Hello,

We run the resist supply for wafer coaters and need a point-of-use capsule filter with its own wall bracket, to sit between the dispense pump and the nozzle. It must take particles and gels of 30 nm and larger out of photoresist, and let us bleed off trapped gas. We expect to buy 3,000 a year. Cleanliness comes first, but this is a mid-priced product.

The resist contains PGMEA, ethyl lactate or cyclohexanone. No metal may touch it. Pressure reaches 3 bar at 25 °C, and flow 2.5 mL/s. Please give us at least 800 cm² of filter area, so that a capsule lasts for months.

Operators change the capsule in gloves, without tools and without undoing a tube joint. It must not be possible to fit it the wrong way round. Releasing it should take no more than 30 N of hand force. It must also stay locked next to a running pump. A downward pull of 130 N on the capsule must not bend the bracket for good.

The cabinet wall has two M5 studs, 42 mm apart on a level line. The space is 120 mm wide, 130 mm out from the wall and 280 mm high, including the tube ends that you supply. Only 25 mm is free below the filter for taking the capsule out. The whole unit should weigh no more than 0.75 kg dry. Our lines are 1/4 inch PFA tube, 6.35 mm outside and 4.35 mm inside, and arrive from above. For bleeding we push on a soft hose of 3 mm bore.

You can use the usual shops of this trade: plastics moulding and machining, metal casting, sheet work, turning and milling, welding, rubber and extrusion suppliers, membrane makers and standard hardware.

Regards,
Process equipment purchasing

---

**What the brief asks of the structure**

I design for 0.34 MPa, 13% over the stated 3 bar. Three cases govern:
- pressure in the capsule
- the 130 N pull on the bracket
- the hand force that moves the seals at each change

**1. All three ports go on top**

An in-line capsule with its outlet below is simpler inside. But a tube fitting stands about 25 mm high, and its tube must then turn back upward. Every change would also open a tube joint, which the brief rules out. So a fixed head carries vent, inlet and outlet in a row, and the capsule plugs into it from below.

The pitch is 19 mm. The tube nuts measure 18.7 mm over their trimmed corners, so neighbours just turn past each other.

**2. Feed at the floor, gas at the ceiling**

Resist let in at the top would fall through air and leave the floor poorly swept. Instead a dip tube takes it down the middle and out under the element. The bowl fills from below. Resist passes inward through the pleats, rises between dip tube and core, and crosses a gallery to the outlet.

The cover's ceiling rises 2° toward the vent, whose opening reaches the highest point to within 0.1 mm.

**3. A bayonet ring, not a nut**

The spigots go straight in, so the capsule cannot turn and a ring must. The seals need 2.7 mm of travel. A nut of 1.5 mm pitch would take nearly two turns for that alone, with several regrips beside a wall. A bayonet does it in 55°.

- Ramps of 15° over 12 mm rise 3.2 mm (12 × tan 15°), more than the seals need.
- Behind each ramp's crest lies a nest 0.6 mm deep, into which pressure sets the lug.
- Two sprung 4 mm balls click into the bracket at both ends of travel.
- The lugs are 16 and 20 mm wide. The wider one cannot enter the 17.6 mm slot, so the capsule fits one way only.

The lever's tip is 57 mm from the axis and swings toward the wall. With the axis 80 mm out, 26 mm remains for fingers. At 60 mm only 6 mm would remain.

**4. Radial seals and a closed force loop**

Pressure pushes the capsule down with 0.34 × 3 × π/4 × 9.5² = 72 N. The force runs through lugs, ring and four shoulder screws into the bracket. The head is pushed up against the same bracket, so this thrust does not load the wall.

The nests and the head's 0.4 mm float let capsule and head part by 1.0 mm. A face seal would lose its squeeze. The O-rings therefore seal radially on the spigots with 22% squeeze, and at full play the groove's centre is still 1.0 mm inside the straight bore.

**5. Element and shell**

The pack has 62 pleats, 9.4 mm deep and 88.5 mm long: 62 × 2 × 9.4 × 88.5 = 1,030 cm² gross. The bought pack is specified at 950 cm² of 20 nm UPE membrane. The core supports it against filtering pressure, and the cage holds it in back flow.

The bowl's wall is 2.5 mm, with a hoop stress of 0.34 × 25.25 / 2.5 = 3.4 MPa. Its floor is dished, and the cover's deck is ribbed on the dry side.

**6. Materials that the solvents allow**

- Capsule: HDPE, with a UPE membrane between HDPE supports, so that every joint can be fused without glue.
- Fittings, tubes and vent: PFA.
- Head: PTFE.
- O-rings: FFKM, because these ketones and esters swell common rubbers.
- Bracket, ring and lever: 304 stainless steel, outside the liquid.

**7. Bracket**

It is 2.5 mm sheet with a back flange and a side flange. At the back bend the pull gives 130 × 75 / (85 × 2.5² / 6) = 110 MPa. The corner relief raises this locally. Sheet of 4 mm would add about 0.11 kg (9,270 mm² × 1.5 mm × 8 g/cm³) and use up the mass margin.

**8. Bleeding by a twist cap**

The cap shuts on a 90° cone. One and a half turns open it, and gas leaves through a bead that takes the 3 mm hose. An O-ring keeps resist off the thread for the first three turns.

**Making 3,000 a year**

- **Bowl, cover, both end caps, core and cage:** injection moulded in HDPE. They need draft, and the sleeves' windows must lie along the pull. The welding tongues carry 0.6 mm of stock to melt.
- **Tube fittings, vent body and vent cap:** injection moulded in PFA, with end cores so that no seam crosses a socket, cone or seat. The vent body's O-ring groove is turned afterwards.
- **Head:** turned from rod and milled, since PTFE cannot be injection moulded. The 9.7 mm between spigots admits an 8 mm cutter.
- **Lock ring:** turned and knurled from hollow bar, then milled. The slots are open to the cutter.
- **Bracket and lever:** laser cut. The bracket is folded and welded at one corner. This volume does not call for a stamping die.
- **Tubes:** cut from extrusion. The outlet tube gets one 5° bend, set with hot air.
- **Detent springs:** coiled from stainless wire.
- **Bought:** pleat pack, tube nuts, ferrules, O-rings, shoulder screws, washers, dowels and balls.

**Putting it together**

1. Fuse dip tube, core, pleat pack and cage into the bottom cap, then into the top cap.
2. Weld the top cap into the cover, then the bowl into the cover. Flush, test and dry.
3. Weld the lever to the ring and passivate them. Fit springs and balls.
4. Press two dowels into the head, fit its O-rings and lay it in the ring.
5. Lay the bracket on, with its notches over the dowels. Drive the four screws with their washers.
6. Screw in the fittings and the vent body, and fit the vent's O-ring.
7. Fit the inlet tube and tighten its nut before the outlet nut goes on, because a spanner does not fit between them. Add the vent cap.
8. Lock in a capsule and leak test.

**Check against the brief**

| Target | Verdict |
|---|---|
| 30 nm retention | Met for particles by the 20 nm media specification. Gels deform and can squeeze through, so their retention is to be tested in the buyer's resist |
| 800 cm², to last for months | Area met, 950 cm². Life is to be tested |
| Bleeding trapped gas | Met for the bowl. A little gas can stay between the pleats, behind the solid top ends of cage and core, so cage, core and top cap need gas paths there before release. Other gas on the clean side leaves with the filtrate, which must run to waste until it is free of bubbles |
| 3 bar at 25 °C | To be tested. Stress in the cover is estimated at up to 5.8 MPa, and creep is unproven |
| 2.5 mL/s | To be tested for pressure drop. Speed in the head's 4.1 mm bore is 0.19 m/s |
| No metal in the resist | Met |
| Cleanliness first | To be tested, for particles and extractables from the flushed capsule |
| No tools, no tube joint undone | Met |
| Change in gloves | Not shown. The bowl is smooth and narrows downward, so grip must be tried once the pull is lowered as below |
| One way round only | Met |
| 30 N to release | **Missed.** Estimated 2.1 to 4.2 Nm, or about 37 to 74 N at the tip. Closing may take 80 N, and pulling the capsule off its seals an estimated 50 to 115 N |
| Stays locked beside a pump | To be tested |
| 130 N pull | To be tested. The corner relief is estimated to yield from about 170 N, without counting the weld |
| 120 × 130 × 280 mm | Met, 103 × 116 × 251 mm |
| 25 mm free below | Met. The cover clears the ring after 16.5 mm |
| 0.75 kg | Met by estimate, 0.65 kg |
| Studs, tube, hose | Met: 5.5 mm holes at 42 mm, 1/4 inch fittings, 4.4 mm bead |
| Mid-priced, 3,000 a year | Not costed. Suppliers' quotes and the buyer's target price are needed before release |

The high lever force comes from the detents and from lifting the lugs out of their nests against the seals' friction. Before the design is released, softer detent springs, flatter nest flanks and less seal squeeze must bring the lever's torque down to 1.4 Nm (30 × 0.047, with a gloved finger 10 mm inside the tip) and the pull off the seals to 30 N. Tests must show both, with the seals still tight at 3 bar and the ring still locked beside a running pump. The nests also make a pressurised ring harder to open, at an estimated 4.4 to 6.5 Nm, but they are no interlock. The operator must stop the pump and vent first. Seals that let go at 30 N will not hold a capsule that pressure pushes down with 72 N, so the released design must block the ring until the vent is open, and a test must show that the pressure is gone before the ring can turn. None of these changes is in the model yet: it still has the high lever and seal forces, and nothing in it blocks the ring while the vent is shut.

design.py (build123d, millimetres) builds the pieces and their assembly, and ends with product, the parts list, where each made piece names the folder of its shop programs. Its other words: bodies: what moves as one, the first standing still; joins: how the copies of a body hold; joints: a tree, each at 0 in the pose drawn; after: joints that move first; holds_by: the pair that keeps a setting, or hand, or load; stops: copies that meet at the end of a range; followers: pushed along until they touch; springs: their two ends; order: each copy with the way it comes from, and how far; show: about six seconds of the product at work; stands: false if it is held, hung or bolted down; mounted: what a wall, door or bench holds; comes_out: pulls right out; yearly: how many are made in a year; spec: the ratings, loads, sizes and flows of such a product.

FILE: design.py
"""Photoresist capsule filter: a welded capsule that a bayonet ring locks under a three-port head on a bracket."""
import math

from build123d import *


DRAFT = 1
SLOPE = math.tan(math.radians(DRAFT))
PORT_PITCH = 19
PORTS = VENT_X, INLET_X, OUTLET_X = -PORT_PITCH, 0, PORT_PITCH
O_RING_BORE, CORD, GLAND, GROOVE_W, LEAD_IN = 7, 1.5, 2.35, 2, 0.4  # a groove's root is GLAND under the bore that it seals, a squeeze of 22%

# Bowl and cover
BOWL_D, BOWL_TOP_D, BOWL_H = 52, 55.5, 98.5
BOWL_WALL, FLOOR_T, DOME_H, DOME_KNUCKLE_R, FOOT_T, GATE_PAD = 2.5, 3, 9, 10, 1.8, 6  # deep dished floor inside a foot ring
RIBS, RIB_W, RIB_Z, RIB_H = 4, 1.4, 11.5, 6  # steady the element
COVER_Z, COVER_D, COVER_H = 95.5, 59, 27
COVER_BORE, KNUCKLE_R = 49.2, 3
WELD_LAP, RIM_TONGUE_W, RIM_TONGUE_H, TRAP_W, WELD_PLAY = 3, 1.9, 2.2, 0.4, 0.4  # a flash trap lies each side of a tongue
MELT = 0.6  # stock on each tongue, which welding presses into the traps; both tongues are drawn before they melt
CEILING, DECK_T, DECK_TILT = 15.5, 4.5, 2  # the deck rises toward the vent
DECK_RIBS, DECK_RIB_W, RIM_T, TIE_W = 8, 2.8, 3.4, 8  # on the dry side, against the pressure
LUG_R, LUG_H, LUG_NOSE = 35, 5, 8
LUGS = {0: 16, 180: 20}  # angle: width; unequal, so that the capsule enters one way only
SOCKET_D, SOCKET_DEPTH, MOUTH_D, MOUTH_L, BOSS_D, PASSAGE_D = 9.5, 7.2, 11, 2, 13.5, 4.2

# The gallery leads the filtrate from the core to the outlet; its seam also rings the inlet
SEAM_R, SEAM_Z, TONGUE_W, TONGUE_H, KERB_H, CURTAIN_T = 4.2, 14.5, 1.3, 1.5, 2, 0.8

# Filter element
ELEMENT_Z, PLEATS, MEDIA_T = 13.4, 62, 0.3
CAGE_D, CAGE_BORE, CORE_D, CORE_BORE, WAIST = 42, 39.4, 18.4, 15, 0.9
DIP_D, DIP_BORE = 8, 6  # takes the feed down to the floor
WINDOWS, WINDOW_H, WINDOW_PITCH, SPINE_W = 12, 3.8, 6.8, 2.5
CAP_D, CAP_T, CAP_RIM, PILOT_H = 44.6, 2, 3, 2

# Lock ring and lever
RING_Z, RING_D, RING_BORE, RING_H, RING_CHAMFER = 106, 72, 60, 26, 0.6
KNURL_PITCH, KNURL_DEPTH = 1, 0.3  # a diamond knurl over the whole outside, drawn plain
LIP_BORE, LIP_Z, LIP_TOP, RECESS_D = 55.4, 18, 21, 59  # the head's flange lies in a recess over the lip
RUN_X, RUN_FLOOR, RUN_H, LUG_PLAY, TRAVEL = 22.5, 11.5, 5.3, 0.8, 55
RAMP_Y, RAMP_END_Y, RAMP_ANGLE = -15, -27, 15  # with the lug's bevel it lifts the capsule 3.4; the seals take 2.7
BEVEL_TURN, BEVEL_Y = 40, -21.5  # with the ring this far open, the lug's bevel lies flat on the ramp
NEST_DEPTH, NEST_ANGLE = 0.6, 20  # pressure sets the lug down behind the ramp's crest; to open, it climbs a flank of this angle
LEVER_X, LEVER_Y, LEVER_Z, LEVER_L, LEVER_H, LEVER_R = 32.5, 12, 2.5, 22.5, 16, 1
BALL_D, DETENT_R, DETENT_ANGLE, DETENT_SEAT_D, POCKET_D, POCKET_DEPTH = 4, 33, 80, 2.6, 4.2, 12  # clear of the lugs' entries
SPRING_D, SPRING_WIRE, SPRING_COILS, SPRING_FREE = 3.8, 0.6, 5, 10.7  # free, it leaves half the ball in the pocket

# The ring hangs on four shoulder screws, which run in two curved slots of the bracket and stop at their ends
SCREW_R, SCREW_SPREAD, SCREW_HEAD_D, SCREW_HEAD_H = 32.5, 11, 6, 2.4
SCREW_D, SCREW_PITCH, SCREW_L, SCREW_TAPPED, SCREW_DRILLED = 3, 0.5, 4, 5.5, 7  # M3
SHOULDER_D, SHOULDER_L, TRACK_W = 4, 4, 4.4
WASHER_D, WASHER_BORE, WASHER_T = 9, 4.3, 0.8  # they slide on the bracket

# Head and bracket
HEAD_Z, HEAD_D, HEAD_H, HEAD_FILLET = 123, 55, 17.5, 1.5
FLANGE_D, END_PLAY = 58.6, 0.4
KEY_D, KEY_L, KEY_HOLE, KEY_REACH, KEY_ANGLE, NOTCH_W = 2.5, 16, 2.48, 30.5, 90, 2.8  # two dowels key the head to the bracket
SPIGOT_D, SPIGOT_L, SPIGOT_GROOVE, SPIGOT_BORE = 9.3, 7, 4.5, 4.1  # under the head; they plug into the capsule
PORT_D, PIPE_PITCH, PORT_DRILL, PORT_TAPPED, PORT_DEPTH, DRILL_POINT = 9.73, 0.907, 8.6, 8.5, 10, 118  # ISO 7-1 Rp 1/8
HEAD_HOLE = 55.6
SHEET_T, BEND_R, CORNER_R, FRONT_R = 2.5, 2.5, 4, 24
PLATE_LEFT, PLATE_RIGHT = -45, 40
PLATE_FRONT, PLATE_BACK = -36, 80  # leaves a finger 26 between the open lever and the wall
BACK_H, SIDE_H, SIDE_FRONT, SEAM_GAP = 29, 20.5, 35, 0.5
SEAM_LAP = 0.5  # the side flange laps the back flange's edge and is TIG welded to it from outside; the bead is left off
RELIEF_Y, RELIEF_W = 72, 2.5
MOUNT_HOLE, MOUNT_PITCH, MOUNT_Z = 5.5, 42, 21  # for M5 studs

# Tube fittings; heights count from the head's top
TUBE_D, TUBE_WALL = 6.35, 1  # 1/4 inch PFA tube
INLET_L = 61.5
OUTLET_FOOT, OUTLET_BEND, OUTLET_BEND_R, OUTLET_END = 40, 5, 450, 21
TAIL_L, TAIL_BORE = 7, 4.7  # ISO 7-1 R 1/8: the taper, drawn plain, wedges and seals in the PTFE
HEX_AF, HEX_Z, HEX_TOP, HEX_CORNERS, HEX_TURN, EDGE = 16, 0.5, 6.5, 1.1, 30, 0.5
CORED_D, CORED_TOP = 13, 3.5  # the hexagon is cored from below
NECK_D, NECK_THREAD_Z, NECK_TOP, FINE_PITCH = 12, 8.5, 18.5, 1  # M12 x 1
NUT_Z, NUT_AF, NUT_H, ROOF_T = 10.5, 17, 14.5, 3
TUBE_Z, TUBE_SEAT_D, THROAT_D = 10, 6.3, 6.5  # the tube's end wedges in its socket and leaves no crevice
CONE_ANGLE, FERRULE_Z, FERRULE_TIP_D, FERRULE_D = 15, 16, 7.6, 9.6
BITE_D, BITE_L = 6.3, 0.5  # a barb in the ferrule's nose

# Vent: a twist cap that shuts on the body's cone and bleeds through its bead; heights count from the head's top
VENT_AF, VENT_HEX_Z, VENT_HEX_TOP, VENT_D, VENT_THREAD_Z = 12, 1, 8, 9.5, 11
VENT_CAP_Z, VENT_CAP_D, VENT_CAP_H, VENT_CAP_R = 10, 17.5, 21, 4.5
BEAD_D, BEAD_H, BEAD_R, BEAD_NECK_D, BEAD_NECK_H = 4.4, 2.6, 1.2, 4, 1.2  # takes a soft bleed hose of 3 mm bore
NOSE_Z, NOSE_GROOVE, NOSE_TOP = 17, 22, 24.2  # over the M12 x 1 thread, an O-ring keeps the resist off it
STUB_D, STUB_TOP, STUB_BORE, BLEED_D, BLEED_Z = 7, 27.5, 3.2, 1.8, 25.4  # with a cross hole under the cone
SEAT_D, TIP_D, CAP_MOUTH_D, CAP_MOUTH_L = 3.6, 1.2, 10.6, 1.5  # a 90 degree cone; a lead-in for the O-ring
BLEED_TURNS = 1.5

LUG_Z = RING_Z + RUN_FLOOR + LUG_H / 2 - COVER_Z
RAMP_DROP = (RAMP_Y - RAMP_END_Y) * math.tan(math.radians(RAMP_ANGLE))
ELEMENT_TOP = COVER_Z + SEAM_Z - MELT - TONGUE_H - KERB_H
PACK_Z = ELEMENT_Z + CAP_T
PACK_L = ELEMENT_TOP - CAP_T - PACK_Z
KERB_W = TONGUE_W + 2 * TRAP_W
HEAD_TOP = HEAD_Z + HEAD_H
RING_TOP = RING_Z + RING_H
PLATE_Z = RING_TOP + SHOULDER_L - WASHER_T - SHEET_T
FLANGE_Z, FLANGE_TOP = RING_Z + LIP_TOP - HEAD_Z, PLATE_Z - END_PLAY - HEAD_Z
KEY_Z = PLATE_Z + SHEET_T / 2 - HEAD_Z
SIDE_X, SIDE_BACK = PLATE_LEFT - SEAM_GAP - SHEET_T, PLATE_BACK - SHEET_T + SEAM_LAP
SETBACK = BEND_R + SHEET_T
PORT_POINT = PORT_DEPTH + PORT_DRILL / 2 / math.tan(math.radians(DRILL_POINT / 2))
BALL_Z = PLATE_Z - math.sqrt(BALL_D**2 - DETENT_SEAT_D**2) / 2
SPRING_Z = RING_TOP - POCKET_DEPTH
SPRING_L = BALL_Z - BALL_D / 2 - SPRING_Z
VENT_OPEN, VENT_OFF = 360 * BLEED_TURNS, 360 * (NOSE_Z - VENT_CAP_Z) / FINE_PITCH
VENT_TAPPED = NOSE_Z + EDGE - VENT_CAP_Z
VENT_SEAT_Z = VENT_CAP_Z + VENT_CAP_H - ROOF_T
BEAD_TOP = VENT_CAP_H + BEAD_NECK_H + BEAD_H
TUBE_BORE = TUBE_D - 2 * TUBE_WALL
FERRULE_L = NUT_Z + NUT_H - ROOF_T - FERRULE_Z
CONE_SLOPE = math.tan(math.radians(CONE_ANGLE))
CONE_MOUTH = FERRULE_TIP_D + 2 * (NECK_TOP - FERRULE_Z) * CONE_SLOPE
THROAT_Z = FERRULE_Z - (FERRULE_TIP_D - THROAT_D) / 2 / CONE_SLOPE
FITTING_PASSAGE = [(TAIL_BORE, -TAIL_L), (TUBE_BORE, TUBE_Z)]
FITTING_SOCKET = [(TUBE_SEAT_D, TUBE_Z), (THROAT_D, THROAT_Z), (CONE_MOUTH, NECK_TOP)]
VENT_PASSAGE = [(TAIL_BORE, -TAIL_L), (STUB_BORE, BLEED_Z + BLEED_D / 2 + 0.2)]


def polar(radius, angle):
    return radius * math.cos(math.radians(angle)), radius * math.sin(math.radians(angle))


DETENTS = [polar(DETENT_R, DETENT_ANGLE + side) for side in (0, 180)]
DETENT_SEATS = [polar(DETENT_R, DETENT_ANGLE + side + turn) for side in (0, 180) for turn in (0, TRAVEL)]
SCREWS = [polar(SCREW_R, side + turn) for side in (0, 180) for turn in (-SCREW_SPREAD, SCREW_SPREAD)]
KEYS = [Rot(0, 0, KEY_ANGLE + side) * Location((KEY_REACH - KEY_L, 0, KEY_Z), (0, 90, 0)) for side in (0, 180)]
UP = (Align.CENTER, Align.CENTER, Align.MIN)


def half_section(*corners):
    """The section of a round piece, from (diameter, z) or (diameter, z, corner radius)."""
    with BuildSketch(Plane.XZ) as section:
        Polygon(*[(c[0] / 2, c[1]) for c in corners], align=None)
        for d, z, radius in (c for c in corners if len(c) == 3):
            fillet(section.vertices().sort_by_distance((d / 2, z, 0))[0], radius)
    return section.sketch


def tube(outside, bore, length):
    with BuildPart() as piece:
        Cylinder(outside / 2, length, align=UP)
        Hole(bore / 2)
    return piece.part


def ring_groove(bore, z):
    """The room for an O-ring that seals in this bore."""
    return Pos(0, 0, z - GROOVE_W / 2) * tube(bore, bore - GLAND, GROOVE_W)


def hexagon(across_flats, height):
    """A hexagon with a chamfer on top; its corners are rounded, so that neighbours turn past each other."""
    with BuildPart() as prism:
        with BuildSketch():
            RegularPolygon(across_flats / 2, 6, major_radius=False, rotation=90)
        extrude(amount=height)
        wide = across_flats * HEX_CORNERS
        revolve(half_section((0, 0), (wide, 0), (wide, height - EDGE), (wide - 2 * EDGE, height), (0, height)), mode=Mode.INTERSECT)
    return prism.part


def gallery_outline(radius):
    with BuildSketch() as outline:
        with Locations((PORT_PITCH / 2, 0)):
            SlotCenterToCenter(PORT_PITCH, 2 * radius)
    return outline.sketch


def gallery_seam(width, height):
    """A drafted wall in a figure of eight, round the inlet and round the gallery."""
    outer, inner = SEAM_R + width / 2, SEAM_R - width / 2
    section = half_section((2 * inner, 0), (2 * outer, 0), (2 * outer - 0.1, height), (2 * inner + 0.1, height))
    with BuildPart() as seam:
        sweep(Pos(PORT_PITCH, 0) * section, gallery_outline(SEAM_R).wire())
        revolve(section)
    return seam.part


def make_bowl():
    inside, foot = BOWL_D / 2 - BOWL_WALL + (DOME_H + FLOOR_T) * SLOPE, BOWL_D / 2 - FOOT_T
    rim, shelf = BOWL_TOP_D / 2, BOWL_H - RIM_TONGUE_H - MELT
    with BuildPart() as bowl:
        with BuildSketch(Plane.XZ) as section:
            with BuildLine():
                TangentArc((GATE_PAD / 2, 0), (foot - 0.3, DOME_H), tangent=(1, 0))
                Polyline((foot - 0.3, DOME_H), (foot, 0), (BOWL_D / 2, 0), (rim, BOWL_H), (rim - RIM_TONGUE_W, BOWL_H),
                         (rim - RIM_TONGUE_W - 0.05, shelf), (rim - BOWL_WALL, shelf), (inside, DOME_H + FLOOR_T))
                TangentArc((GATE_PAD / 2, FLOOR_T), (inside, DOME_H + FLOOR_T), tangent=(1, 0))
                Polyline((GATE_PAD / 2, FLOOR_T), (0, FLOOR_T), (0, 0), (GATE_PAD / 2, 0))
            make_face()
            for corner, radius in (((inside, DOME_H + FLOOR_T), DOME_KNUCKLE_R), ((foot - 0.3, DOME_H), 0.8), ((BOWL_D / 2, 0), 1)):
                fillet(section.vertices().sort_by_distance(corner)[0], radius)
        revolve()
        with BuildSketch(Plane.XY.offset(RIB_Z)):
            with PolarLocations(CAP_D / 2 + 1.2, RIBS):
                Rectangle(2, RIB_W)
        extrude(amount=RIB_H, taper=DRAFT)
    return bowl.part


def make_cover():
    deck = Plane(Pos(0, 0, CEILING) * Rot(0, DECK_TILT, 0))
    skirt, rim = BOWL_TOP_D + 2 * TRAP_W, COVER_D - 2 * (COVER_H - LUG_Z) * SLOPE
    lip, lip_z = BOWL_TOP_D - 2 * (RIM_TONGUE_W + TRAP_W), WELD_LAP - RIM_TONGUE_H + WELD_PLAY / 2
    curtain_z, curtain_r = SEAM_Z - TONGUE_H - WELD_PLAY, SEAM_R + (KERB_W + WELD_PLAY) / 2 + CURTAIN_T
    floor = COVER_H - SOCKET_DEPTH
    with BuildPart() as room:  # a lip inside the bowl's rim keeps the flash from the resist
        revolve(half_section((0, 0), (skirt + 0.1, 0), (skirt, WELD_LAP), (lip, WELD_LAP), (lip - 0.1, lip_z), (COVER_BORE, lip_z),
                             (COVER_BORE - 0.5, COVER_H), (0, COVER_H)))
        split(bisect_by=deck, keep=Keep.BOTTOM)
        fillet(room.faces().sort_by(Axis.Z)[-1].edges(), KNUCKLE_R)
    with BuildPart() as recess:
        revolve(half_section((0, CEILING), (rim - 2 * RIM_T - 0.4, CEILING), (rim - 2 * RIM_T, COVER_H), (0, COVER_H)))
        for k in range(DECK_RIBS // 2):
            with BuildSketch(Plane.XY.offset(COVER_H)):
                Rectangle(COVER_D, DECK_RIB_W, rotation=360 * k / DECK_RIBS)
            extrude(amount=CEILING - COVER_H, taper=-DRAFT, mode=Mode.SUBTRACT)
        with BuildSketch(Plane.XY.offset(COVER_H)):  # ties from the outer bosses to the rim
            with PolarLocations(rim / 2 - RIM_T, 2):
                Rectangle(2 * RIM_T, TIE_W)
        extrude(amount=CEILING - COVER_H, taper=-DRAFT, mode=Mode.SUBTRACT)
        with Locations([(x, 0, CEILING) for x in PORTS]):
            Cone(BOSS_D / 2 + 0.2, BOSS_D / 2, COVER_H - CEILING, align=UP, mode=Mode.SUBTRACT)
        split(bisect_by=deck.offset(DECK_T), keep=Keep.TOP)
    with BuildPart() as port:
        revolve(half_section((0, curtain_z), (PASSAGE_D + 0.1, curtain_z), (PASSAGE_D - 0.1, floor), (SOCKET_D - 0.05, floor),
                             (SOCKET_D + 0.04, COVER_H - MOUTH_L), (MOUTH_D, COVER_H), (0, COVER_H)))
    with BuildPart() as cover:
        for angle, width in LUGS.items():
            with BuildSketch(Plane.YZ.rotated((0, 0, angle))):
                with Locations((LUG_NOSE - width / 2, LUG_Z)):
                    SlotOverall(width, LUG_H)
            extrude(amount=LUG_R + 1)
        revolve(half_section((0, LUG_Z - 3), (2 * LUG_R - 0.2, LUG_Z - 3), (2 * LUG_R, LUG_Z), (2 * LUG_R - 0.2, COVER_H), (0, COVER_H)), mode=Mode.INTERSECT)
        with PolarLocations(0, 2, BEVEL_TURN), Locations(Location((0, BEVEL_Y, LUG_Z - LUG_H / 2), (RAMP_ANGLE, 0, 0))):
            Box(COVER_D, -BEVEL_Y, LUG_H, align=(Align.MIN, Align.MIN, Align.MAX), mode=Mode.SUBTRACT)
        revolve(half_section((0, 0), (COVER_D - 2 * LUG_Z * SLOPE, 0), (COVER_D, LUG_Z), (rim, COVER_H), (0, COVER_H)))
        add([room.part, recess.part], mode=Mode.SUBTRACT)
        # The gallery's roof, with a groove for the top cap's tongue
        extrude(Pos(0, 0, curtain_z) * gallery_outline(curtain_r), CEILING + 1 - curtain_z, taper=-DRAFT)
        add(Pos(0, 0, SEAM_Z - TONGUE_H - KERB_H) * gallery_seam(KERB_W + WELD_PLAY, TONGUE_H + KERB_H), mode=Mode.SUBTRACT)
        with BuildSketch(Plane.XY.offset(curtain_z)):
            with Locations((curtain_r, 0)):
                Rectangle(OUTLET_X - curtain_r, PASSAGE_D - 0.2, align=(Align.MIN, Align.CENTER))
        extrude(amount=CEILING - curtain_z, taper=DRAFT, mode=Mode.SUBTRACT)
        with Locations([(x, 0) for x in PORTS]):
            add(port.part, mode=Mode.SUBTRACT)
    return cover.part


def windowed_tube(outside, bore):
    """A sleeve with four columns of windows; its bore narrows toward the middle for two end cores."""
    width = bore / 2 - SPINE_W / 2 - 1.5
    with BuildPart() as sleeve:
        revolve(half_section((bore, 0), (outside, 0), (outside, PACK_L), (bore, PACK_L), (bore - WAIST, PACK_L / 2)))
        for side in (0, 180):
            with BuildSketch(Plane.YZ.rotated((0, 0, side)).offset(-outside / 2)):
                with Locations((0, PACK_L / 2)), GridLocations(width + SPINE_W, WINDOW_PITCH, 2, WINDOWS):
                    Rectangle(width, WINDOW_H)
            extrude(amount=outside / 2, taper=DRAFT, mode=Mode.SUBTRACT)
    return sleeve.part


def make_cage():
    return windowed_tube(CAGE_D, CAGE_BORE)


def make_core():
    return windowed_tube(CORE_D, CORE_BORE)


def make_dip_tube():
    return tube(DIP_D, DIP_BORE, PACK_L)


def make_bottom_cap():
    """A dish with a rim round the cage, a pilot in the core and a stub in the dip tube."""
    rim, pilot, stub = CAGE_D + WELD_PLAY, CORE_BORE - WELD_PLAY, DIP_BORE - 0.1
    with BuildPart() as cap:
        revolve(half_section((PASSAGE_D - 0.1, 0), (CAP_D, 0, 0.8), (CAP_D + 0.15, CAP_T + CAP_RIM), (rim + 0.1, CAP_T + CAP_RIM), (rim, CAP_T),
                             (stub, CAP_T), (stub - 0.1, CAP_T + PILOT_H), (PASSAGE_D, CAP_T + PILOT_H)))
        revolve(half_section((pilot - 3, CAP_T), (pilot, CAP_T), (pilot - 0.2, CAP_T + PILOT_H), (pilot - 2.4, CAP_T + PILOT_H)))
    return cap.part


def make_top_cap():
    """The same dish, with the gallery on its back."""
    kerb_r = SEAM_R + KERB_W / 2
    with BuildPart() as cap:
        extrude(gallery_outline(kerb_r), CAP_T + CAP_RIM, taper=-0.6)  # the gallery's floor reaches past the rim
        Cylinder(CAGE_D / 2 + WELD_PLAY, CAP_T + CAP_RIM, align=UP, mode=Mode.SUBTRACT)
        add(make_bottom_cap())
        add([gallery_seam(KERB_W, -KERB_H), gallery_seam(TONGUE_W, -KERB_H - TONGUE_H - MELT)])
        with BuildSketch():  # window from the core into the gallery
            Circle(CORE_BORE / 2)
            Circle(kerb_r, mode=Mode.SUBTRACT)
            Rectangle(CORE_D, 2 * SEAM_R - KERB_W, align=(Align.MIN, Align.CENTER), mode=Mode.INTERSECT)
        extrude(amount=CAP_T + PILOT_H, mode=Mode.SUBTRACT)
    return cap.part


def make_pleat_pack():
    root, tip, step = CORE_D / 2 + 0.55, (CAGE_BORE - WAIST) / 2 - 0.1, 180 / PLEATS
    # Crest and valley of the outer face, then of the inner: radius, angle, half width
    folds = [(tip, 0, 0.2 + MEDIA_T), (root + MEDIA_T, step, 0.1)], [(tip - MEDIA_T, 0, 0.2), (root, step, 0.1 + MEDIA_T)]
    with BuildPart() as pack:
        with BuildSketch():
            for face, mode in zip(folds, (Mode.ADD, Mode.SUBTRACT)):
                corners = [polar(r, 2 * step * k + a + side * math.degrees(w / r)) for k in range(PLEATS) for r, a, w in face for side in (-1, 1)]
                Polygon(*corners, align=None, mode=mode)
        extrude(amount=PACK_L)
    return pack.part


def nest_ends(width):
    """Along the run, the centres of the round ends of a lug's nest."""
    return LUG_NOSE - width + (LUG_H - LUG_PLAY) / 2, LUG_NOSE + LUG_PLAY - LUG_H / 2


def make_lock_ring():
    c, roof = RING_CHAMFER, RUN_FLOOR + RUN_H
    with BuildPart() as ring:
        revolve(half_section((RING_BORE + 2 * c, 0), (RING_D - 2 * c, 0), (RING_D, c), (RING_D, RING_H - c), (RING_D - 2 * c, RING_H),
                             (RECESS_D, RING_H), (RECESS_D, LIP_TOP), (LIP_BORE, LIP_TOP), (LIP_BORE, LIP_Z), (RING_BORE, LIP_Z), (RING_BORE, c)))
        for angle, width in LUGS.items():
            # Entry, open downward
            with BuildSketch(Plane.YZ.rotated((0, 0, angle - TRAVEL))):
                with Locations((LUG_NOSE + LUG_PLAY, 0)):
                    Rectangle(width + 2 * LUG_PLAY, roof, align=(Align.MAX, Align.MIN))
            extrude(amount=RING_D, mode=Mode.SUBTRACT)
            # Run: a ramp on the finger, its crest, and the nest behind it
            heel, toe = nest_ends(width)
            with BuildSketch(Plane.YZ.rotated((0, 0, angle)).offset(RUN_X)):
                Polygon((RAMP_END_Y, RUN_FLOOR - RAMP_DROP), (RAMP_Y, RUN_FLOOR), (toe, RUN_FLOOR), (toe, roof), (RAMP_END_Y, roof), align=None)
                with Locations(((heel + toe) / 2, roof)):
                    RectangleRounded(toe - heel + LUG_H, RUN_H + NEST_DEPTH, LUG_H / 2, align=(Align.CENTER, Align.MAX))
                with Locations((heel, RUN_FLOOR - NEST_DEPTH + LUG_H / 2)):  # the flank from the nest up to the crest
                    Rectangle(LUG_H, LUG_H / 2, rotation=-NEST_ANGLE, align=Align.MAX)
            extrude(amount=RING_D / 2, mode=Mode.SUBTRACT)
        with Locations((LEVER_X, LEVER_Y, 0)):  # seat for the lever
            Box(RING_D, RING_D, RING_H, align=Align.MIN, mode=Mode.SUBTRACT)
        with Locations([(x, y, RING_H) for x, y in DETENTS]):
            Hole(POCKET_D / 2, POCKET_DEPTH)
        with Locations([(x, y, RING_H) for x, y in SCREWS]):
            CounterBoreHole((SCREW_D - SCREW_PITCH) / 2, SCREW_D / 2, SCREW_TAPPED, SCREW_DRILLED)
    return ring.part


def make_lever():
    with BuildPart() as lever:
        with BuildSketch() as outline:
            Rectangle(LEVER_L, LEVER_H, align=Align.MIN)
            fillet(outline.vertices().group_by(Axis.X)[-1], LEVER_R)
        extrude(amount=SHEET_T)
    return lever.part


def make_head():
    tapped, c = HEAD_H - PORT_TAPPED, LEAD_IN
    with BuildPart() as spigot:
        revolve(half_section((0, -SPIGOT_L), (SPIGOT_D - 2 * c, -SPIGOT_L), (SPIGOT_D, c - SPIGOT_L), (SPIGOT_D, 0), (0, 0)))
        add(ring_groove(SOCKET_D, -SPIGOT_GROOVE), mode=Mode.SUBTRACT)
    with BuildPart() as port:
        revolve(half_section((0, HEAD_H - PORT_POINT), (PORT_DRILL, HEAD_H - PORT_DEPTH), (PORT_DRILL, tapped), (PORT_D, tapped),
                             (PORT_D, HEAD_H), (0, HEAD_H)))
        Cylinder(SPIGOT_BORE / 2, 2 * HEAD_H)
    with BuildPart() as head:
        revolve(half_section((0, 0), (HEAD_D - 2 * c, 0), (HEAD_D, c), (HEAD_D, FLANGE_Z), (FLANGE_D, FLANGE_Z), (FLANGE_D, FLANGE_TOP),
                             (HEAD_D, FLANGE_TOP), (HEAD_D, HEAD_H, HEAD_FILLET), (0, HEAD_H)))
        with Locations([(x, 0) for x in PORTS]):
            add(spigot.part)
            add(port.part, mode=Mode.SUBTRACT)
        with Locations(KEYS):
            Cylinder(KEY_HOLE / 2, KEY_L, align=UP, mode=Mode.SUBTRACT)
    return head.part


def upturned_flange(width, height):
    """A bend and its flange: the outer face lies in x = 0, the plate toward -x, the width along +y."""
    with BuildPart() as flange:
        with BuildSketch(Plane.XZ):
            with Locations((-SETBACK, SETBACK)):
                Circle(SETBACK)
                Circle(BEND_R, mode=Mode.SUBTRACT)
            Rectangle(SETBACK, SETBACK, align=(Align.MAX, Align.MIN), mode=Mode.INTERSECT)
            with Locations((0, SETBACK)):
                Rectangle(SHEET_T, height - SETBACK, align=(Align.MAX, Align.MIN))
        extrude(amount=-width)
        fillet(flange.edges().filter_by(Axis.X).group_by(Axis.Z)[-1], CORNER_R)
    return flange.part


def bracket_plate():
    """The bracket's level part, up to where its bends begin."""
    side, back = SIDE_X + SETBACK, PLATE_BACK - SETBACK
    with BuildSketch() as plate:
        Polygon((-PLATE_RIGHT, PLATE_FRONT), (PLATE_RIGHT, PLATE_FRONT), (PLATE_RIGHT, back), (PLATE_LEFT, back),
                (PLATE_LEFT, RELIEF_Y + RELIEF_W), (side, RELIEF_Y + RELIEF_W), (side, SIDE_FRONT), (-PLATE_RIGHT, SIDE_FRONT), align=None)
        fillet(plate.vertices().group_by(Axis.Y)[0], FRONT_R)
        fillet(plate.vertices().sort_by_distance((-PLATE_RIGHT, SIDE_FRONT))[0], BEND_R)
        with Locations((side, RELIEF_Y + RELIEF_W / 2)):
            Circle(RELIEF_W / 2, mode=Mode.SUBTRACT)
        Circle(HEAD_HOLE / 2, mode=Mode.SUBTRACT)
        SlotOverall(2 * (KEY_REACH + 1), NOTCH_W, rotation=KEY_ANGLE, mode=Mode.SUBTRACT)
        for angle in (0, 180):
            with BuildLine(mode=Mode.PRIVATE):
                track = CenterArc((0, 0), SCREW_R, angle - SCREW_SPREAD, TRAVEL + 2 * SCREW_SPREAD)
            SlotArc(track, TRACK_W, mode=Mode.SUBTRACT)
    return plate.sketch


def make_bracket():
    back, side = upturned_flange(PLATE_RIGHT - PLATE_LEFT, BACK_H), upturned_flange(RELIEF_Y - SIDE_FRONT, SIDE_H)
    with BuildPart() as bracket:
        extrude(bracket_plate(), SHEET_T)
        with Locations(DETENT_SEATS):
            Hole(DETENT_SEAT_D / 2)
        add(Pos(PLATE_RIGHT, PLATE_BACK) * Rot(0, 0, 90) * back)
        add(Pos(SIDE_X, RELIEF_Y) * Rot(0, 0, 180) * side)
        with Locations((SIDE_X, SIDE_BACK, SETBACK)):  # over the corner relief, the side flange runs on to the back flange
            Box(SHEET_T, SIDE_BACK - RELIEF_Y + CORNER_R, SIDE_H - SETBACK, align=(Align.MIN, Align.MAX, Align.MIN))
        with BuildSketch(Plane.XZ.offset(-PLATE_BACK)):
            with Locations((0, MOUNT_Z)), GridLocations(MOUNT_PITCH, 0, 2, 1):
                Circle(MOUNT_HOLE / 2)
        extrude(amount=SHEET_T, mode=Mode.SUBTRACT)
    return bracket.part


def fitting_blank(across_flats, hex_z, hex_top, *neck):
    """Pipe thread, hexagon and the neck's outline above it, without the passage."""
    with BuildPart() as blank:
        revolve(half_section((0, -TAIL_L), (PORT_D - 2 * EDGE, -TAIL_L), (PORT_D, EDGE - TAIL_L), (PORT_D, hex_top), *neck))
        with Locations((0, 0, hex_z)):
            add(hexagon(across_flats, hex_top - hex_z))
    return blank.part


def make_tube_fitting():
    with BuildPart() as fitting:
        add(fitting_blank(HEX_AF, HEX_Z, HEX_TOP, (NECK_D, HEX_TOP), (NECK_D, NECK_TOP - EDGE), (NECK_D - 2 * EDGE, NECK_TOP), (0, NECK_TOP)))
        revolve(half_section((0, -TAIL_L), *FITTING_PASSAGE, *FITTING_SOCKET, (0, NECK_TOP)), mode=Mode.SUBTRACT)
        revolve(half_section((PORT_D, HEX_Z), (CORED_D, HEX_Z), (CORED_D - 0.2, CORED_TOP, 0.6), (PORT_D + 0.2, CORED_TOP, 0.6)), mode=Mode.SUBTRACT)
    return fitting.part


def make_tube_nut():
    ceiling, hole = NUT_H - ROOF_T, TUBE_D + 0.25
    with BuildPart() as nut:
        add(hexagon(NUT_AF, NUT_H))
        revolve(half_section((0, 0), (NECK_D + 1, 0), (NECK_D, 0.5), (NECK_D, ceiling), (hole, ceiling), (hole, NUT_H), (0, NUT_H)), mode=Mode.SUBTRACT)
    return nut.part


def make_ferrule():
    bore, cone = TUBE_D + 0.05, (FERRULE_D - FERRULE_TIP_D) / 2 / CONE_SLOPE
    with BuildPart() as ferrule:
        revolve(half_section((BITE_D, 0), (FERRULE_TIP_D, 0), (FERRULE_D, cone), (FERRULE_D, FERRULE_L), (bore + 0.2, FERRULE_L),
                             (bore, 2 * BITE_L), (BITE_D, BITE_L)))
    return ferrule.part


def make_inlet_tube():
    return tube(TUBE_D, TUBE_BORE, INLET_L)


def outlet_path():
    with BuildLine() as path:
        foot = Line((0, 0), (0, OUTLET_FOOT))
        bend = JernArc(foot @ 1, foot % 1, OUTLET_BEND_R, -OUTLET_BEND)
        PolarLine(bend @ 1, OUTLET_END, 90 - OUTLET_BEND)
    return Plane.XZ * path.wire()


def make_outlet_tube():
    path = outlet_path()
    with BuildPart() as piece:
        with BuildSketch():
            Circle(TUBE_D / 2)
            Circle(TUBE_BORE / 2, mode=Mode.SUBTRACT)
        sweep(path=path)
    return piece.part


def make_detent_spring():
    return tube(SPRING_D, SPRING_D - 2 * SPRING_WIRE, SPRING_L)


def cone_z(d):
    """The height at which the vent's cone has this diameter."""
    return VENT_SEAT_Z + (SEAT_D - d) / 2


def vent_moulding():
    """The vent body before its groove is cut."""
    root, c = SEAT_D + 2 * (VENT_SEAT_Z - STUB_TOP), LEAD_IN
    with BuildPart() as body:
        add(fitting_blank(VENT_AF, VENT_HEX_Z, VENT_HEX_TOP, (VENT_D, VENT_HEX_TOP), (VENT_D, VENT_CAP_Z), (NECK_D, VENT_THREAD_Z),
                          (NECK_D, NOSE_Z - EDGE), (NECK_D - 2 * EDGE, NOSE_Z), (SPIGOT_D, NOSE_Z), (SPIGOT_D, NOSE_TOP - c),
                          (SPIGOT_D - 2 * c, NOSE_TOP), (STUB_D, NOSE_TOP), (STUB_D, STUB_TOP), (0, STUB_TOP)))
        with Locations((0, 0, STUB_TOP)):
            Cone(root / 2, TIP_D / 2, cone_z(TIP_D) - STUB_TOP, align=UP)
        revolve(half_section((0, -TAIL_L), *VENT_PASSAGE, (0, VENT_PASSAGE[-1][1])), mode=Mode.SUBTRACT)
        with Locations((0, 0, BLEED_Z)):
            Cylinder(BLEED_D / 2, SPIGOT_D, rotation=(0, 90, 0), mode=Mode.SUBTRACT)
    return body.part


def make_vent_body():
    with BuildPart() as body:
        add(vent_moulding())
        add(ring_groove(SOCKET_D, NOSE_GROOVE), mode=Mode.SUBTRACT)
    return body.part


def make_vent_cap():
    ceiling, neck, throat = VENT_CAP_H - ROOF_T, VENT_CAP_H + BEAD_NECK_H, BLEED_D + 0.2
    with BuildPart() as cap:
        revolve(half_section((0, 0), (VENT_CAP_D, 0), (VENT_CAP_D - 0.4, VENT_CAP_H, VENT_CAP_R), (BEAD_NECK_D, VENT_CAP_H),
                             (BEAD_NECK_D, neck - LEAD_IN), (BEAD_D, neck), (BEAD_D, BEAD_TOP, BEAD_R), (0, BEAD_TOP)))
        # Thread, lead-in and bore for the O-ring, seat and bleed hole
        revolve(half_section((0, 0), (NECK_D + 2 * LEAD_IN, 0), (NECK_D, LEAD_IN), (NECK_D, VENT_TAPPED), (CAP_MOUTH_D, VENT_TAPPED),
                             (SOCKET_D + 0.04, VENT_TAPPED + CAP_MOUTH_L), (SOCKET_D - 0.12, ceiling), (SEAT_D, ceiling),
                             (throat, cone_z(throat) - VENT_CAP_Z), (BLEED_D, BEAD_TOP), (0, BEAD_TOP)), mode=Mode.SUBTRACT)
    return cap.part


def make_o_ring():
    with BuildPart() as ring:
        Torus((O_RING_BORE + CORD) / 2, CORD / 2)
    return ring.part


def make_detent_ball():
    with BuildPart() as ball:
        Sphere(BALL_D / 2)
    return ball.part


def make_dowel():
    with BuildPart() as dowel:
        Cylinder(KEY_D / 2, KEY_L, align=UP)
        chamfer(dowel.edges().filter_by(GeomType.CIRCLE), KEY_D / 10)
    return dowel.part


def make_washer():
    return tube(WASHER_D, WASHER_BORE, WASHER_T)


def make_screw():
    tip = -SHOULDER_L - SCREW_L
    with BuildPart() as screw:  # cross-recessed pan head
        revolve(half_section((0, tip), (SCREW_D - LEAD_IN, tip), (SCREW_D, tip + LEAD_IN), (SCREW_D, -SHOULDER_L), (SHOULDER_D, -SHOULDER_L),
                             (SHOULDER_D, 0), (SCREW_HEAD_D, 0), (SCREW_HEAD_D, SCREW_HEAD_H, 1.3), (0, SCREW_HEAD_H)))
        with BuildSketch(Plane.XY.offset(SCREW_HEAD_H)):
            Rectangle(2.8, 0.7)
            Rectangle(0.7, 2.8)
        extrude(amount=-1.5, mode=Mode.SUBTRACT)
    return screw.part


if __name__ == "__main__":
    ball, spring, dowel, washer = make_detent_ball(), make_detent_spring(), make_dowel(), make_washer()
    fitting, nut, ferrule, o_ring, screw = make_tube_fitting(), make_tube_nut(), make_ferrule(), make_o_ring(), make_screw()
    assembly = Compound(children=[
        Location((0, 0, PLATE_Z)) * make_bracket(),  # Bracket-1
        Location((0, 0, HEAD_Z)) * make_head(),  # Head-1
        *[Location((0, 0, HEAD_Z)) * place * dowel for place in KEYS],  # Dowel
        *[Location((x, y, PLATE_Z + SHEET_T)) * washer for x, y in SCREWS],  # Washer
        *[Location((x, y, RING_TOP + SHOULDER_L)) * screw for x, y in SCREWS],  # Screw
        Location((0, 0, RING_Z)) * make_lock_ring(),  # Lock ring-1
        Location((LEVER_X, LEVER_Y + SHEET_T, RING_Z + LEVER_Z), (90, 0, 0)) * make_lever(),  # Lever-1
        *[Location((x, y, SPRING_Z)) * spring for x, y in DETENTS],  # Detent spring
        *[Location((x, y, BALL_Z)) * ball for x, y in DETENTS],  # Detent ball
        *[Location((x, 0, HEAD_Z - SPIGOT_GROOVE)) * o_ring for x in (INLET_X, OUTLET_X, VENT_X)],  # Port O-ring
        *[Location((x, 0, HEAD_TOP), (0, 0, HEX_TURN)) * fitting for x in (INLET_X, OUTLET_X)],  # Tube fitting
        *[Location((x, 0, HEAD_TOP + FERRULE_Z)) * ferrule for x in (INLET_X, OUTLET_X)],  # Ferrule
        *[Location((x, 0, HEAD_TOP + NUT_Z), (0, 0, turn)) * nut for x, turn in ((INLET_X, HEX_TURN), (OUTLET_X, 0))],  # Tube nut
        Location((INLET_X, 0, HEAD_TOP + TUBE_Z)) * make_inlet_tube(),  # Inlet tube-1
        Location((OUTLET_X, 0, HEAD_TOP + TUBE_Z)) * make_outlet_tube(),  # Outlet tube-1
        Location((VENT_X, 0, HEAD_TOP), (0, 0, HEX_TURN)) * make_vent_body(),  # Vent body-1
        Location((VENT_X, 0, HEAD_TOP + NOSE_GROOVE)) * o_ring,  # Vent O-ring-1
        Location((VENT_X, 0, HEAD_TOP + VENT_CAP_Z)) * make_vent_cap(),  # Vent cap-1
        Location((0, 0, 0)) * make_bowl(),  # Bowl-1
        Location((0, 0, COVER_Z)) * make_cover(),  # Cover-1
        Location((0, 0, ELEMENT_Z)) * make_bottom_cap(),  # Bottom cap-1
        Location((0, 0, PACK_Z)) * make_dip_tube(),  # Dip tube-1
        Location((0, 0, PACK_Z)) * make_core(),  # Core-1
        Location((0, 0, PACK_Z)) * make_pleat_pack(),  # Filter pleat pack-1
        Location((0, 0, PACK_Z)) * make_cage(),  # Cage-1
        Location((0, 0, ELEMENT_TOP), (180, 0, 0)) * make_top_cap(),  # Top cap-1
    ])


def copies(piece, count):
    return [f"{piece}-{k + 1}" for k in range(count)]


def put(names, travel, way=(0, 0, 1), **more):
    return {"put": names, "from": way, "travel": travel, **more}


def thread(male, d, pitch, start, end, at=(0, 0)):
    return {"male": male, "d": d, "pitch": pitch, "from": [*at, start], "to": [*at, end]}


def tube_steps(k, name):
    """Nut and ferrule are slid on the tube, which then goes into the fitting."""
    line = {"group": f"line {k}", "steps": [{"put": [name]}, put([f"Tube nut-{k}"], 20, BELOW), put([f"Ferrule-{k}"], 20, BELOW)]}
    return [line, put([f"@line {k}"], 15)]


BELOW = (0, 0, -1)
SLEEVES = ["Dip tube-1", "Core-1", "Filter pleat pack-1", "Cage-1"]
CAPSULE = ["Cover-1", "Bowl-1", "Top cap-1", "Bottom cap-1", *SLEEVES]
TAIL = thread(True, PORT_D, PIPE_PITCH, -TAIL_L, HEX_Z)
INLET_MOUTH = [INLET_X, 0, HEAD_TOP + TUBE_Z + INLET_L - 2]
OUTLET_MOUTH = [round(v, 1) for v in Vector(OUTLET_X, 0, HEAD_TOP + TUBE_Z) + outlet_path() @ 0.98]
BAR, DROP = 3.4, 40

product = {
    "name": "Photoresist capsule filter with bracket",
    "yearly": 3000,
    "pieces": {
        "Bracket": {"folder": "bracket", "material": "stainless steel 304", "finish": "stainless steel"},
        "Head": {"folder": "head", "material": "PTFE", "finish": "white plastic",
                 "threads": [thread(False, PORT_D, PIPE_PITCH, HEAD_H, HEAD_H - PORT_TAPPED, (x, 0)) for x in PORTS]},
        "Lock ring": {"folder": "lock_ring", "material": "stainless steel 304", "finish": "knurled stainless steel",
                      "threads": [thread(False, SCREW_D, SCREW_PITCH, RING_H, RING_H - SCREW_TAPPED, at) for at in SCREWS]},
        "Lever": {"folder": "lever", "material": "stainless steel 304", "finish": "stainless steel"},
        "Detent spring": {"folder": "detent_spring", "material": "stainless steel 304", "finish": "stainless steel"},
        "Tube fitting": {"folder": "tube_fitting", "material": "PFA", "finish": "#dcdcd2 plastic",
                         "threads": [TAIL, thread(True, NECK_D, FINE_PITCH, NECK_TOP, NECK_THREAD_Z)]},
        "Tube nut": {"bought": "PFA union nut for 1/4 inch tube, M12 x 1", "material": "PFA", "finish": "#dcdcd8 plastic", "grams": 5,
                     "threads": [thread(False, NECK_D, FINE_PITCH, 0, NUT_H - ROOF_T)]},
        "Ferrule": {"bought": "PFA ferrule for 1/4 inch tube", "material": "PFA", "finish": "#dcdcd8 plastic", "grams": 0.4},
        "Inlet tube": {"folder": "inlet_tube", "material": "PFA", "finish": "#d8dde2 plastic"},
        "Outlet tube": {"folder": "outlet_tube", "material": "PFA", "finish": "#d8dde2 plastic"},
        "Vent body": {"folder": "vent_body", "material": "PFA", "finish": "#dde3e8 plastic",
                      "threads": [TAIL, thread(True, NECK_D, FINE_PITCH, NOSE_Z, VENT_THREAD_Z)]},
        "Vent cap": {"folder": "vent_cap", "material": "PFA", "finish": "#dde3e8 plastic",
                     "threads": [thread(False, NECK_D, FINE_PITCH, 0, VENT_TAPPED)]},
        "Bowl": {"folder": "bowl", "material": "HDPE", "finish": "white plastic"},
        "Cover": {"folder": "cover", "material": "HDPE", "finish": "white plastic"},
        "Top cap": {"folder": "top_cap", "material": "HDPE", "finish": "white plastic"},
        "Bottom cap": {"folder": "bottom_cap", "material": "HDPE", "finish": "white plastic"},
        "Dip tube": {"folder": "dip_tube", "material": "HDPE", "finish": "white plastic"},
        "Core": {"folder": "core", "material": "HDPE", "finish": "white plastic"},
        "Cage": {"folder": "cage", "material": "HDPE", "finish": "white plastic"},
        "Filter pleat pack": {"bought": "pleated filter media, porous 20 nm UPE membrane between HDPE supports, 950 cm2",
                              "material": "HDPE", "finish": "white plastic", "grams": 12},
        "Port O-ring": {"bought": "ORING 7x1.5", "material": "rubber FFKM", "finish": "black rubber"},
        "Vent O-ring": {"bought": "ORING 7x1.5", "material": "rubber FFKM", "finish": "black rubber"},
        "Dowel": {"bought": "ISO2338 2.5x16", "material": "stainless steel 304", "finish": "stainless steel"},
        "Washer": {"bought": "NYLON M4", "material": "PA6", "finish": "dark grey plastic"},
        "Detent ball": {"bought": "BALL 4", "material": "stainless steel 440C"},
        "Screw": {"bought": "pan-head shoulder screw, shoulder 4 x 4, M3 thread, nylon patch thread lock", "material": "stainless steel 304",
                  "finish": "stainless steel", "grams": 1.1, "threads": [thread(True, SCREW_D, SCREW_PITCH, -SHOULDER_L, -SHOULDER_L - SCREW_L)]},
    },
    "bodies": {
        "frame": ["Bracket-1", "Head-1"],
        "ring": ["Lock ring-1", "Lever-1", *copies("Detent spring", 2), *copies("Screw", 4), *copies("Washer", 4)],
        "ball 1": ["Detent ball-1"],
        "ball 2": ["Detent ball-2"],
        "capsule": CAPSULE,
        "vent": ["Vent cap-1"],
    },
    "joins": [
        ["Lever-1", "Lock ring-1", "weld"],  # TIG
        *[[dowel, "Head-1", "press"] for dowel in copies("Dowel", 2)],
        *[[sleeve, cap, "weld"] for sleeve in SLEEVES for cap in ("Bottom cap-1", "Top cap-1")],  # infrared: their ends are pressed into the cap's molten face
        ["Top cap-1", "Cover-1", "weld"], ["Bowl-1", "Cover-1", "weld"],  # infrared
        ["Ferrule-1", "Inlet tube-1", "crimp"], ["Ferrule-2", "Outlet tube-1", "crimp"],  # the nut wedges the ferrule shut and can be retightened
    ],
    "joints": [
        {"name": "unlock", "type": "hinge", "on": "frame", "moves": "ring", "at": [0, 0, RING_TOP], "axis": [0, 0, 1],
         "range": [0, TRAVEL], "holds_by": ["Detent ball-1", "Bracket-1"]},
        *[{"name": f"detent {k}", "type": "slide", "on": "ring", "moves": f"ball {k}", "at": [x, y, BALL_Z], "axis": [0, 0, 1], "range": [-0.6, 0]}
          for k, (x, y) in enumerate(DETENTS, 1)],
        # The O-rings hold the unlocked capsule only while they are in their sockets; further out it is in the hand
        {"name": "change", "type": "slide", "on": "frame", "moves": "capsule", "at": [0, 0, HEAD_Z], "axis": [0, 0, -1],
         "range": [0, DROP], "after": {"unlock": TRAVEL}, "comes_out": True, "holds_by": ["Port O-ring-1", "Cover-1"]},
        {"name": "vent", "type": "screw", "on": "frame", "moves": "vent", "at": [VENT_X, 0, HEAD_TOP + NOSE_Z], "axis": [0, 0, 1],
         "pitch": FINE_PITCH, "range": [0, VENT_OFF], "comes_out": True},
    ],
    "stops": [
        {"joint": "unlock", "at": 0, "between": ["Screw-1", "Bracket-1"]},
        {"joint": "unlock", "at": TRAVEL, "between": ["Screw-2", "Bracket-1"]},
        {"joint": "vent", "at": 0, "between": ["Vent cap-1", "Vent body-1"]},
    ],
    "followers": [{"joint": f"detent {k}", "between": [f"Detent ball-{k}", "Bracket-1"], "toward": 1} for k in (1, 2)],
    "springs": [{"copy": f"Detent spring-{k}", "from": ["ring", [x, y, SPRING_Z]], "to": [f"ball {k}", [x, y, SPRING_Z + SPRING_L]]}
                for k, (x, y) in enumerate(DETENTS, 1)],
    "order": [
        {"put": ["Bottom cap-1"]},
        *[put([sleeve], 110) for sleeve in SLEEVES],
        put(["Top cap-1"], 10),
        put(["Cover-1"], 30),
        put(["Bowl-1"], 100, BELOW),
        {"group": "ring", "steps": [{"put": ["Lock ring-1"]}, put(["Lever-1"], 10, (1, 0, 0))]},
        put(["@ring"], 40, turn={"at": [0, 0, 0], "axis": [0, 0, 1], "angle": TRAVEL}),
        put(copies("Detent spring", 2), 25),
        put(copies("Detent ball", 2), 15),
        {"group": "head", "steps": [{"put": ["Head-1"]}, put(copies("Port O-ring", 3), 10, BELOW),
                                    *[put([f"Dowel-{k}"], 15, (*polar(1, KEY_ANGLE + side), 0)) for k, side in ((1, 0), (2, 180))]]},
        put(["@head"], 20),
        put(["Bracket-1"], 15),
        put(copies("Washer", 4), 10),
        put(copies("Screw", 4), 15),
        put(["Tube fitting-1"], 15),
        put(["Tube fitting-2"], 15),
        put(["Vent body-1"], 15),
        put(["Vent O-ring-1"], 15),
        *tube_steps(1, "Inlet tube-1"),
        *tube_steps(2, "Outlet tube-1"),
        put(["Vent cap-1"], 25),
    ],
    "show": [
        {"move": {"vent": VENT_OPEN}, "seconds": 0.8},
        {"move": {"unlock": TRAVEL}, "seconds": 1},
        {"move": {"change": DROP}, "seconds": 1.2},
        {"move": {"change": 0}, "seconds": 1.2},
        {"move": {"unlock": 0}, "seconds": 1},
        {"move": {"vent": 0}, "seconds": 0.8},
    ],
    "stands": False,
    "mounted": ["Bracket-1"],
    "spec": {
        "mates": [["Inlet tube-1", "tube 6.35"], ["Outlet tube-1", "tube 6.35"], ["Bracket-1", f"holes {MOUNT_PITCH}"]],
        "wetted": [*CAPSULE, *copies("Port O-ring", 3), *copies("Tube fitting", 2), *copies("Ferrule", 2), "Inlet tube-1", "Outlet tube-1",
                   "Head-1", "Vent body-1", "Vent O-ring-1", "Vent cap-1"],
        "meets": ["photoresist", "PGMEA", "ethyl lactate", "cyclohexanone"],
        "bar": BAR, "range_c": [15, 40], "watts": 0, "grams": 650,
        "loads": [{"in": "Bowl-1", "bar": BAR}, {"in": "Cover-1", "bar": BAR}, {"joint": "unlock", "newtons": 100},
                  {"on": "Bowl-1", "newtons": 150, "way": BELOW, "at": [0, 0, 0]}],
        "flows": [
            # The bore holds for tubes and ports; between them the liquid divides among the pleats and pores
            {"of": "photoresist", "bar": BAR, "in": INLET_MOUTH, "out": OUTLET_MOUTH, "bore": 4},
            {"of": "photoresist", "bar": BAR, "in": INLET_MOUTH, "out": [VENT_X, 0, HEAD_TOP + VENT_CAP_Z + BEAD_TOP - 1],
             "open": {"vent": VENT_OPEN}, "shut": {"vent": 0}, "bore": 1.5},
        ],
    },
}
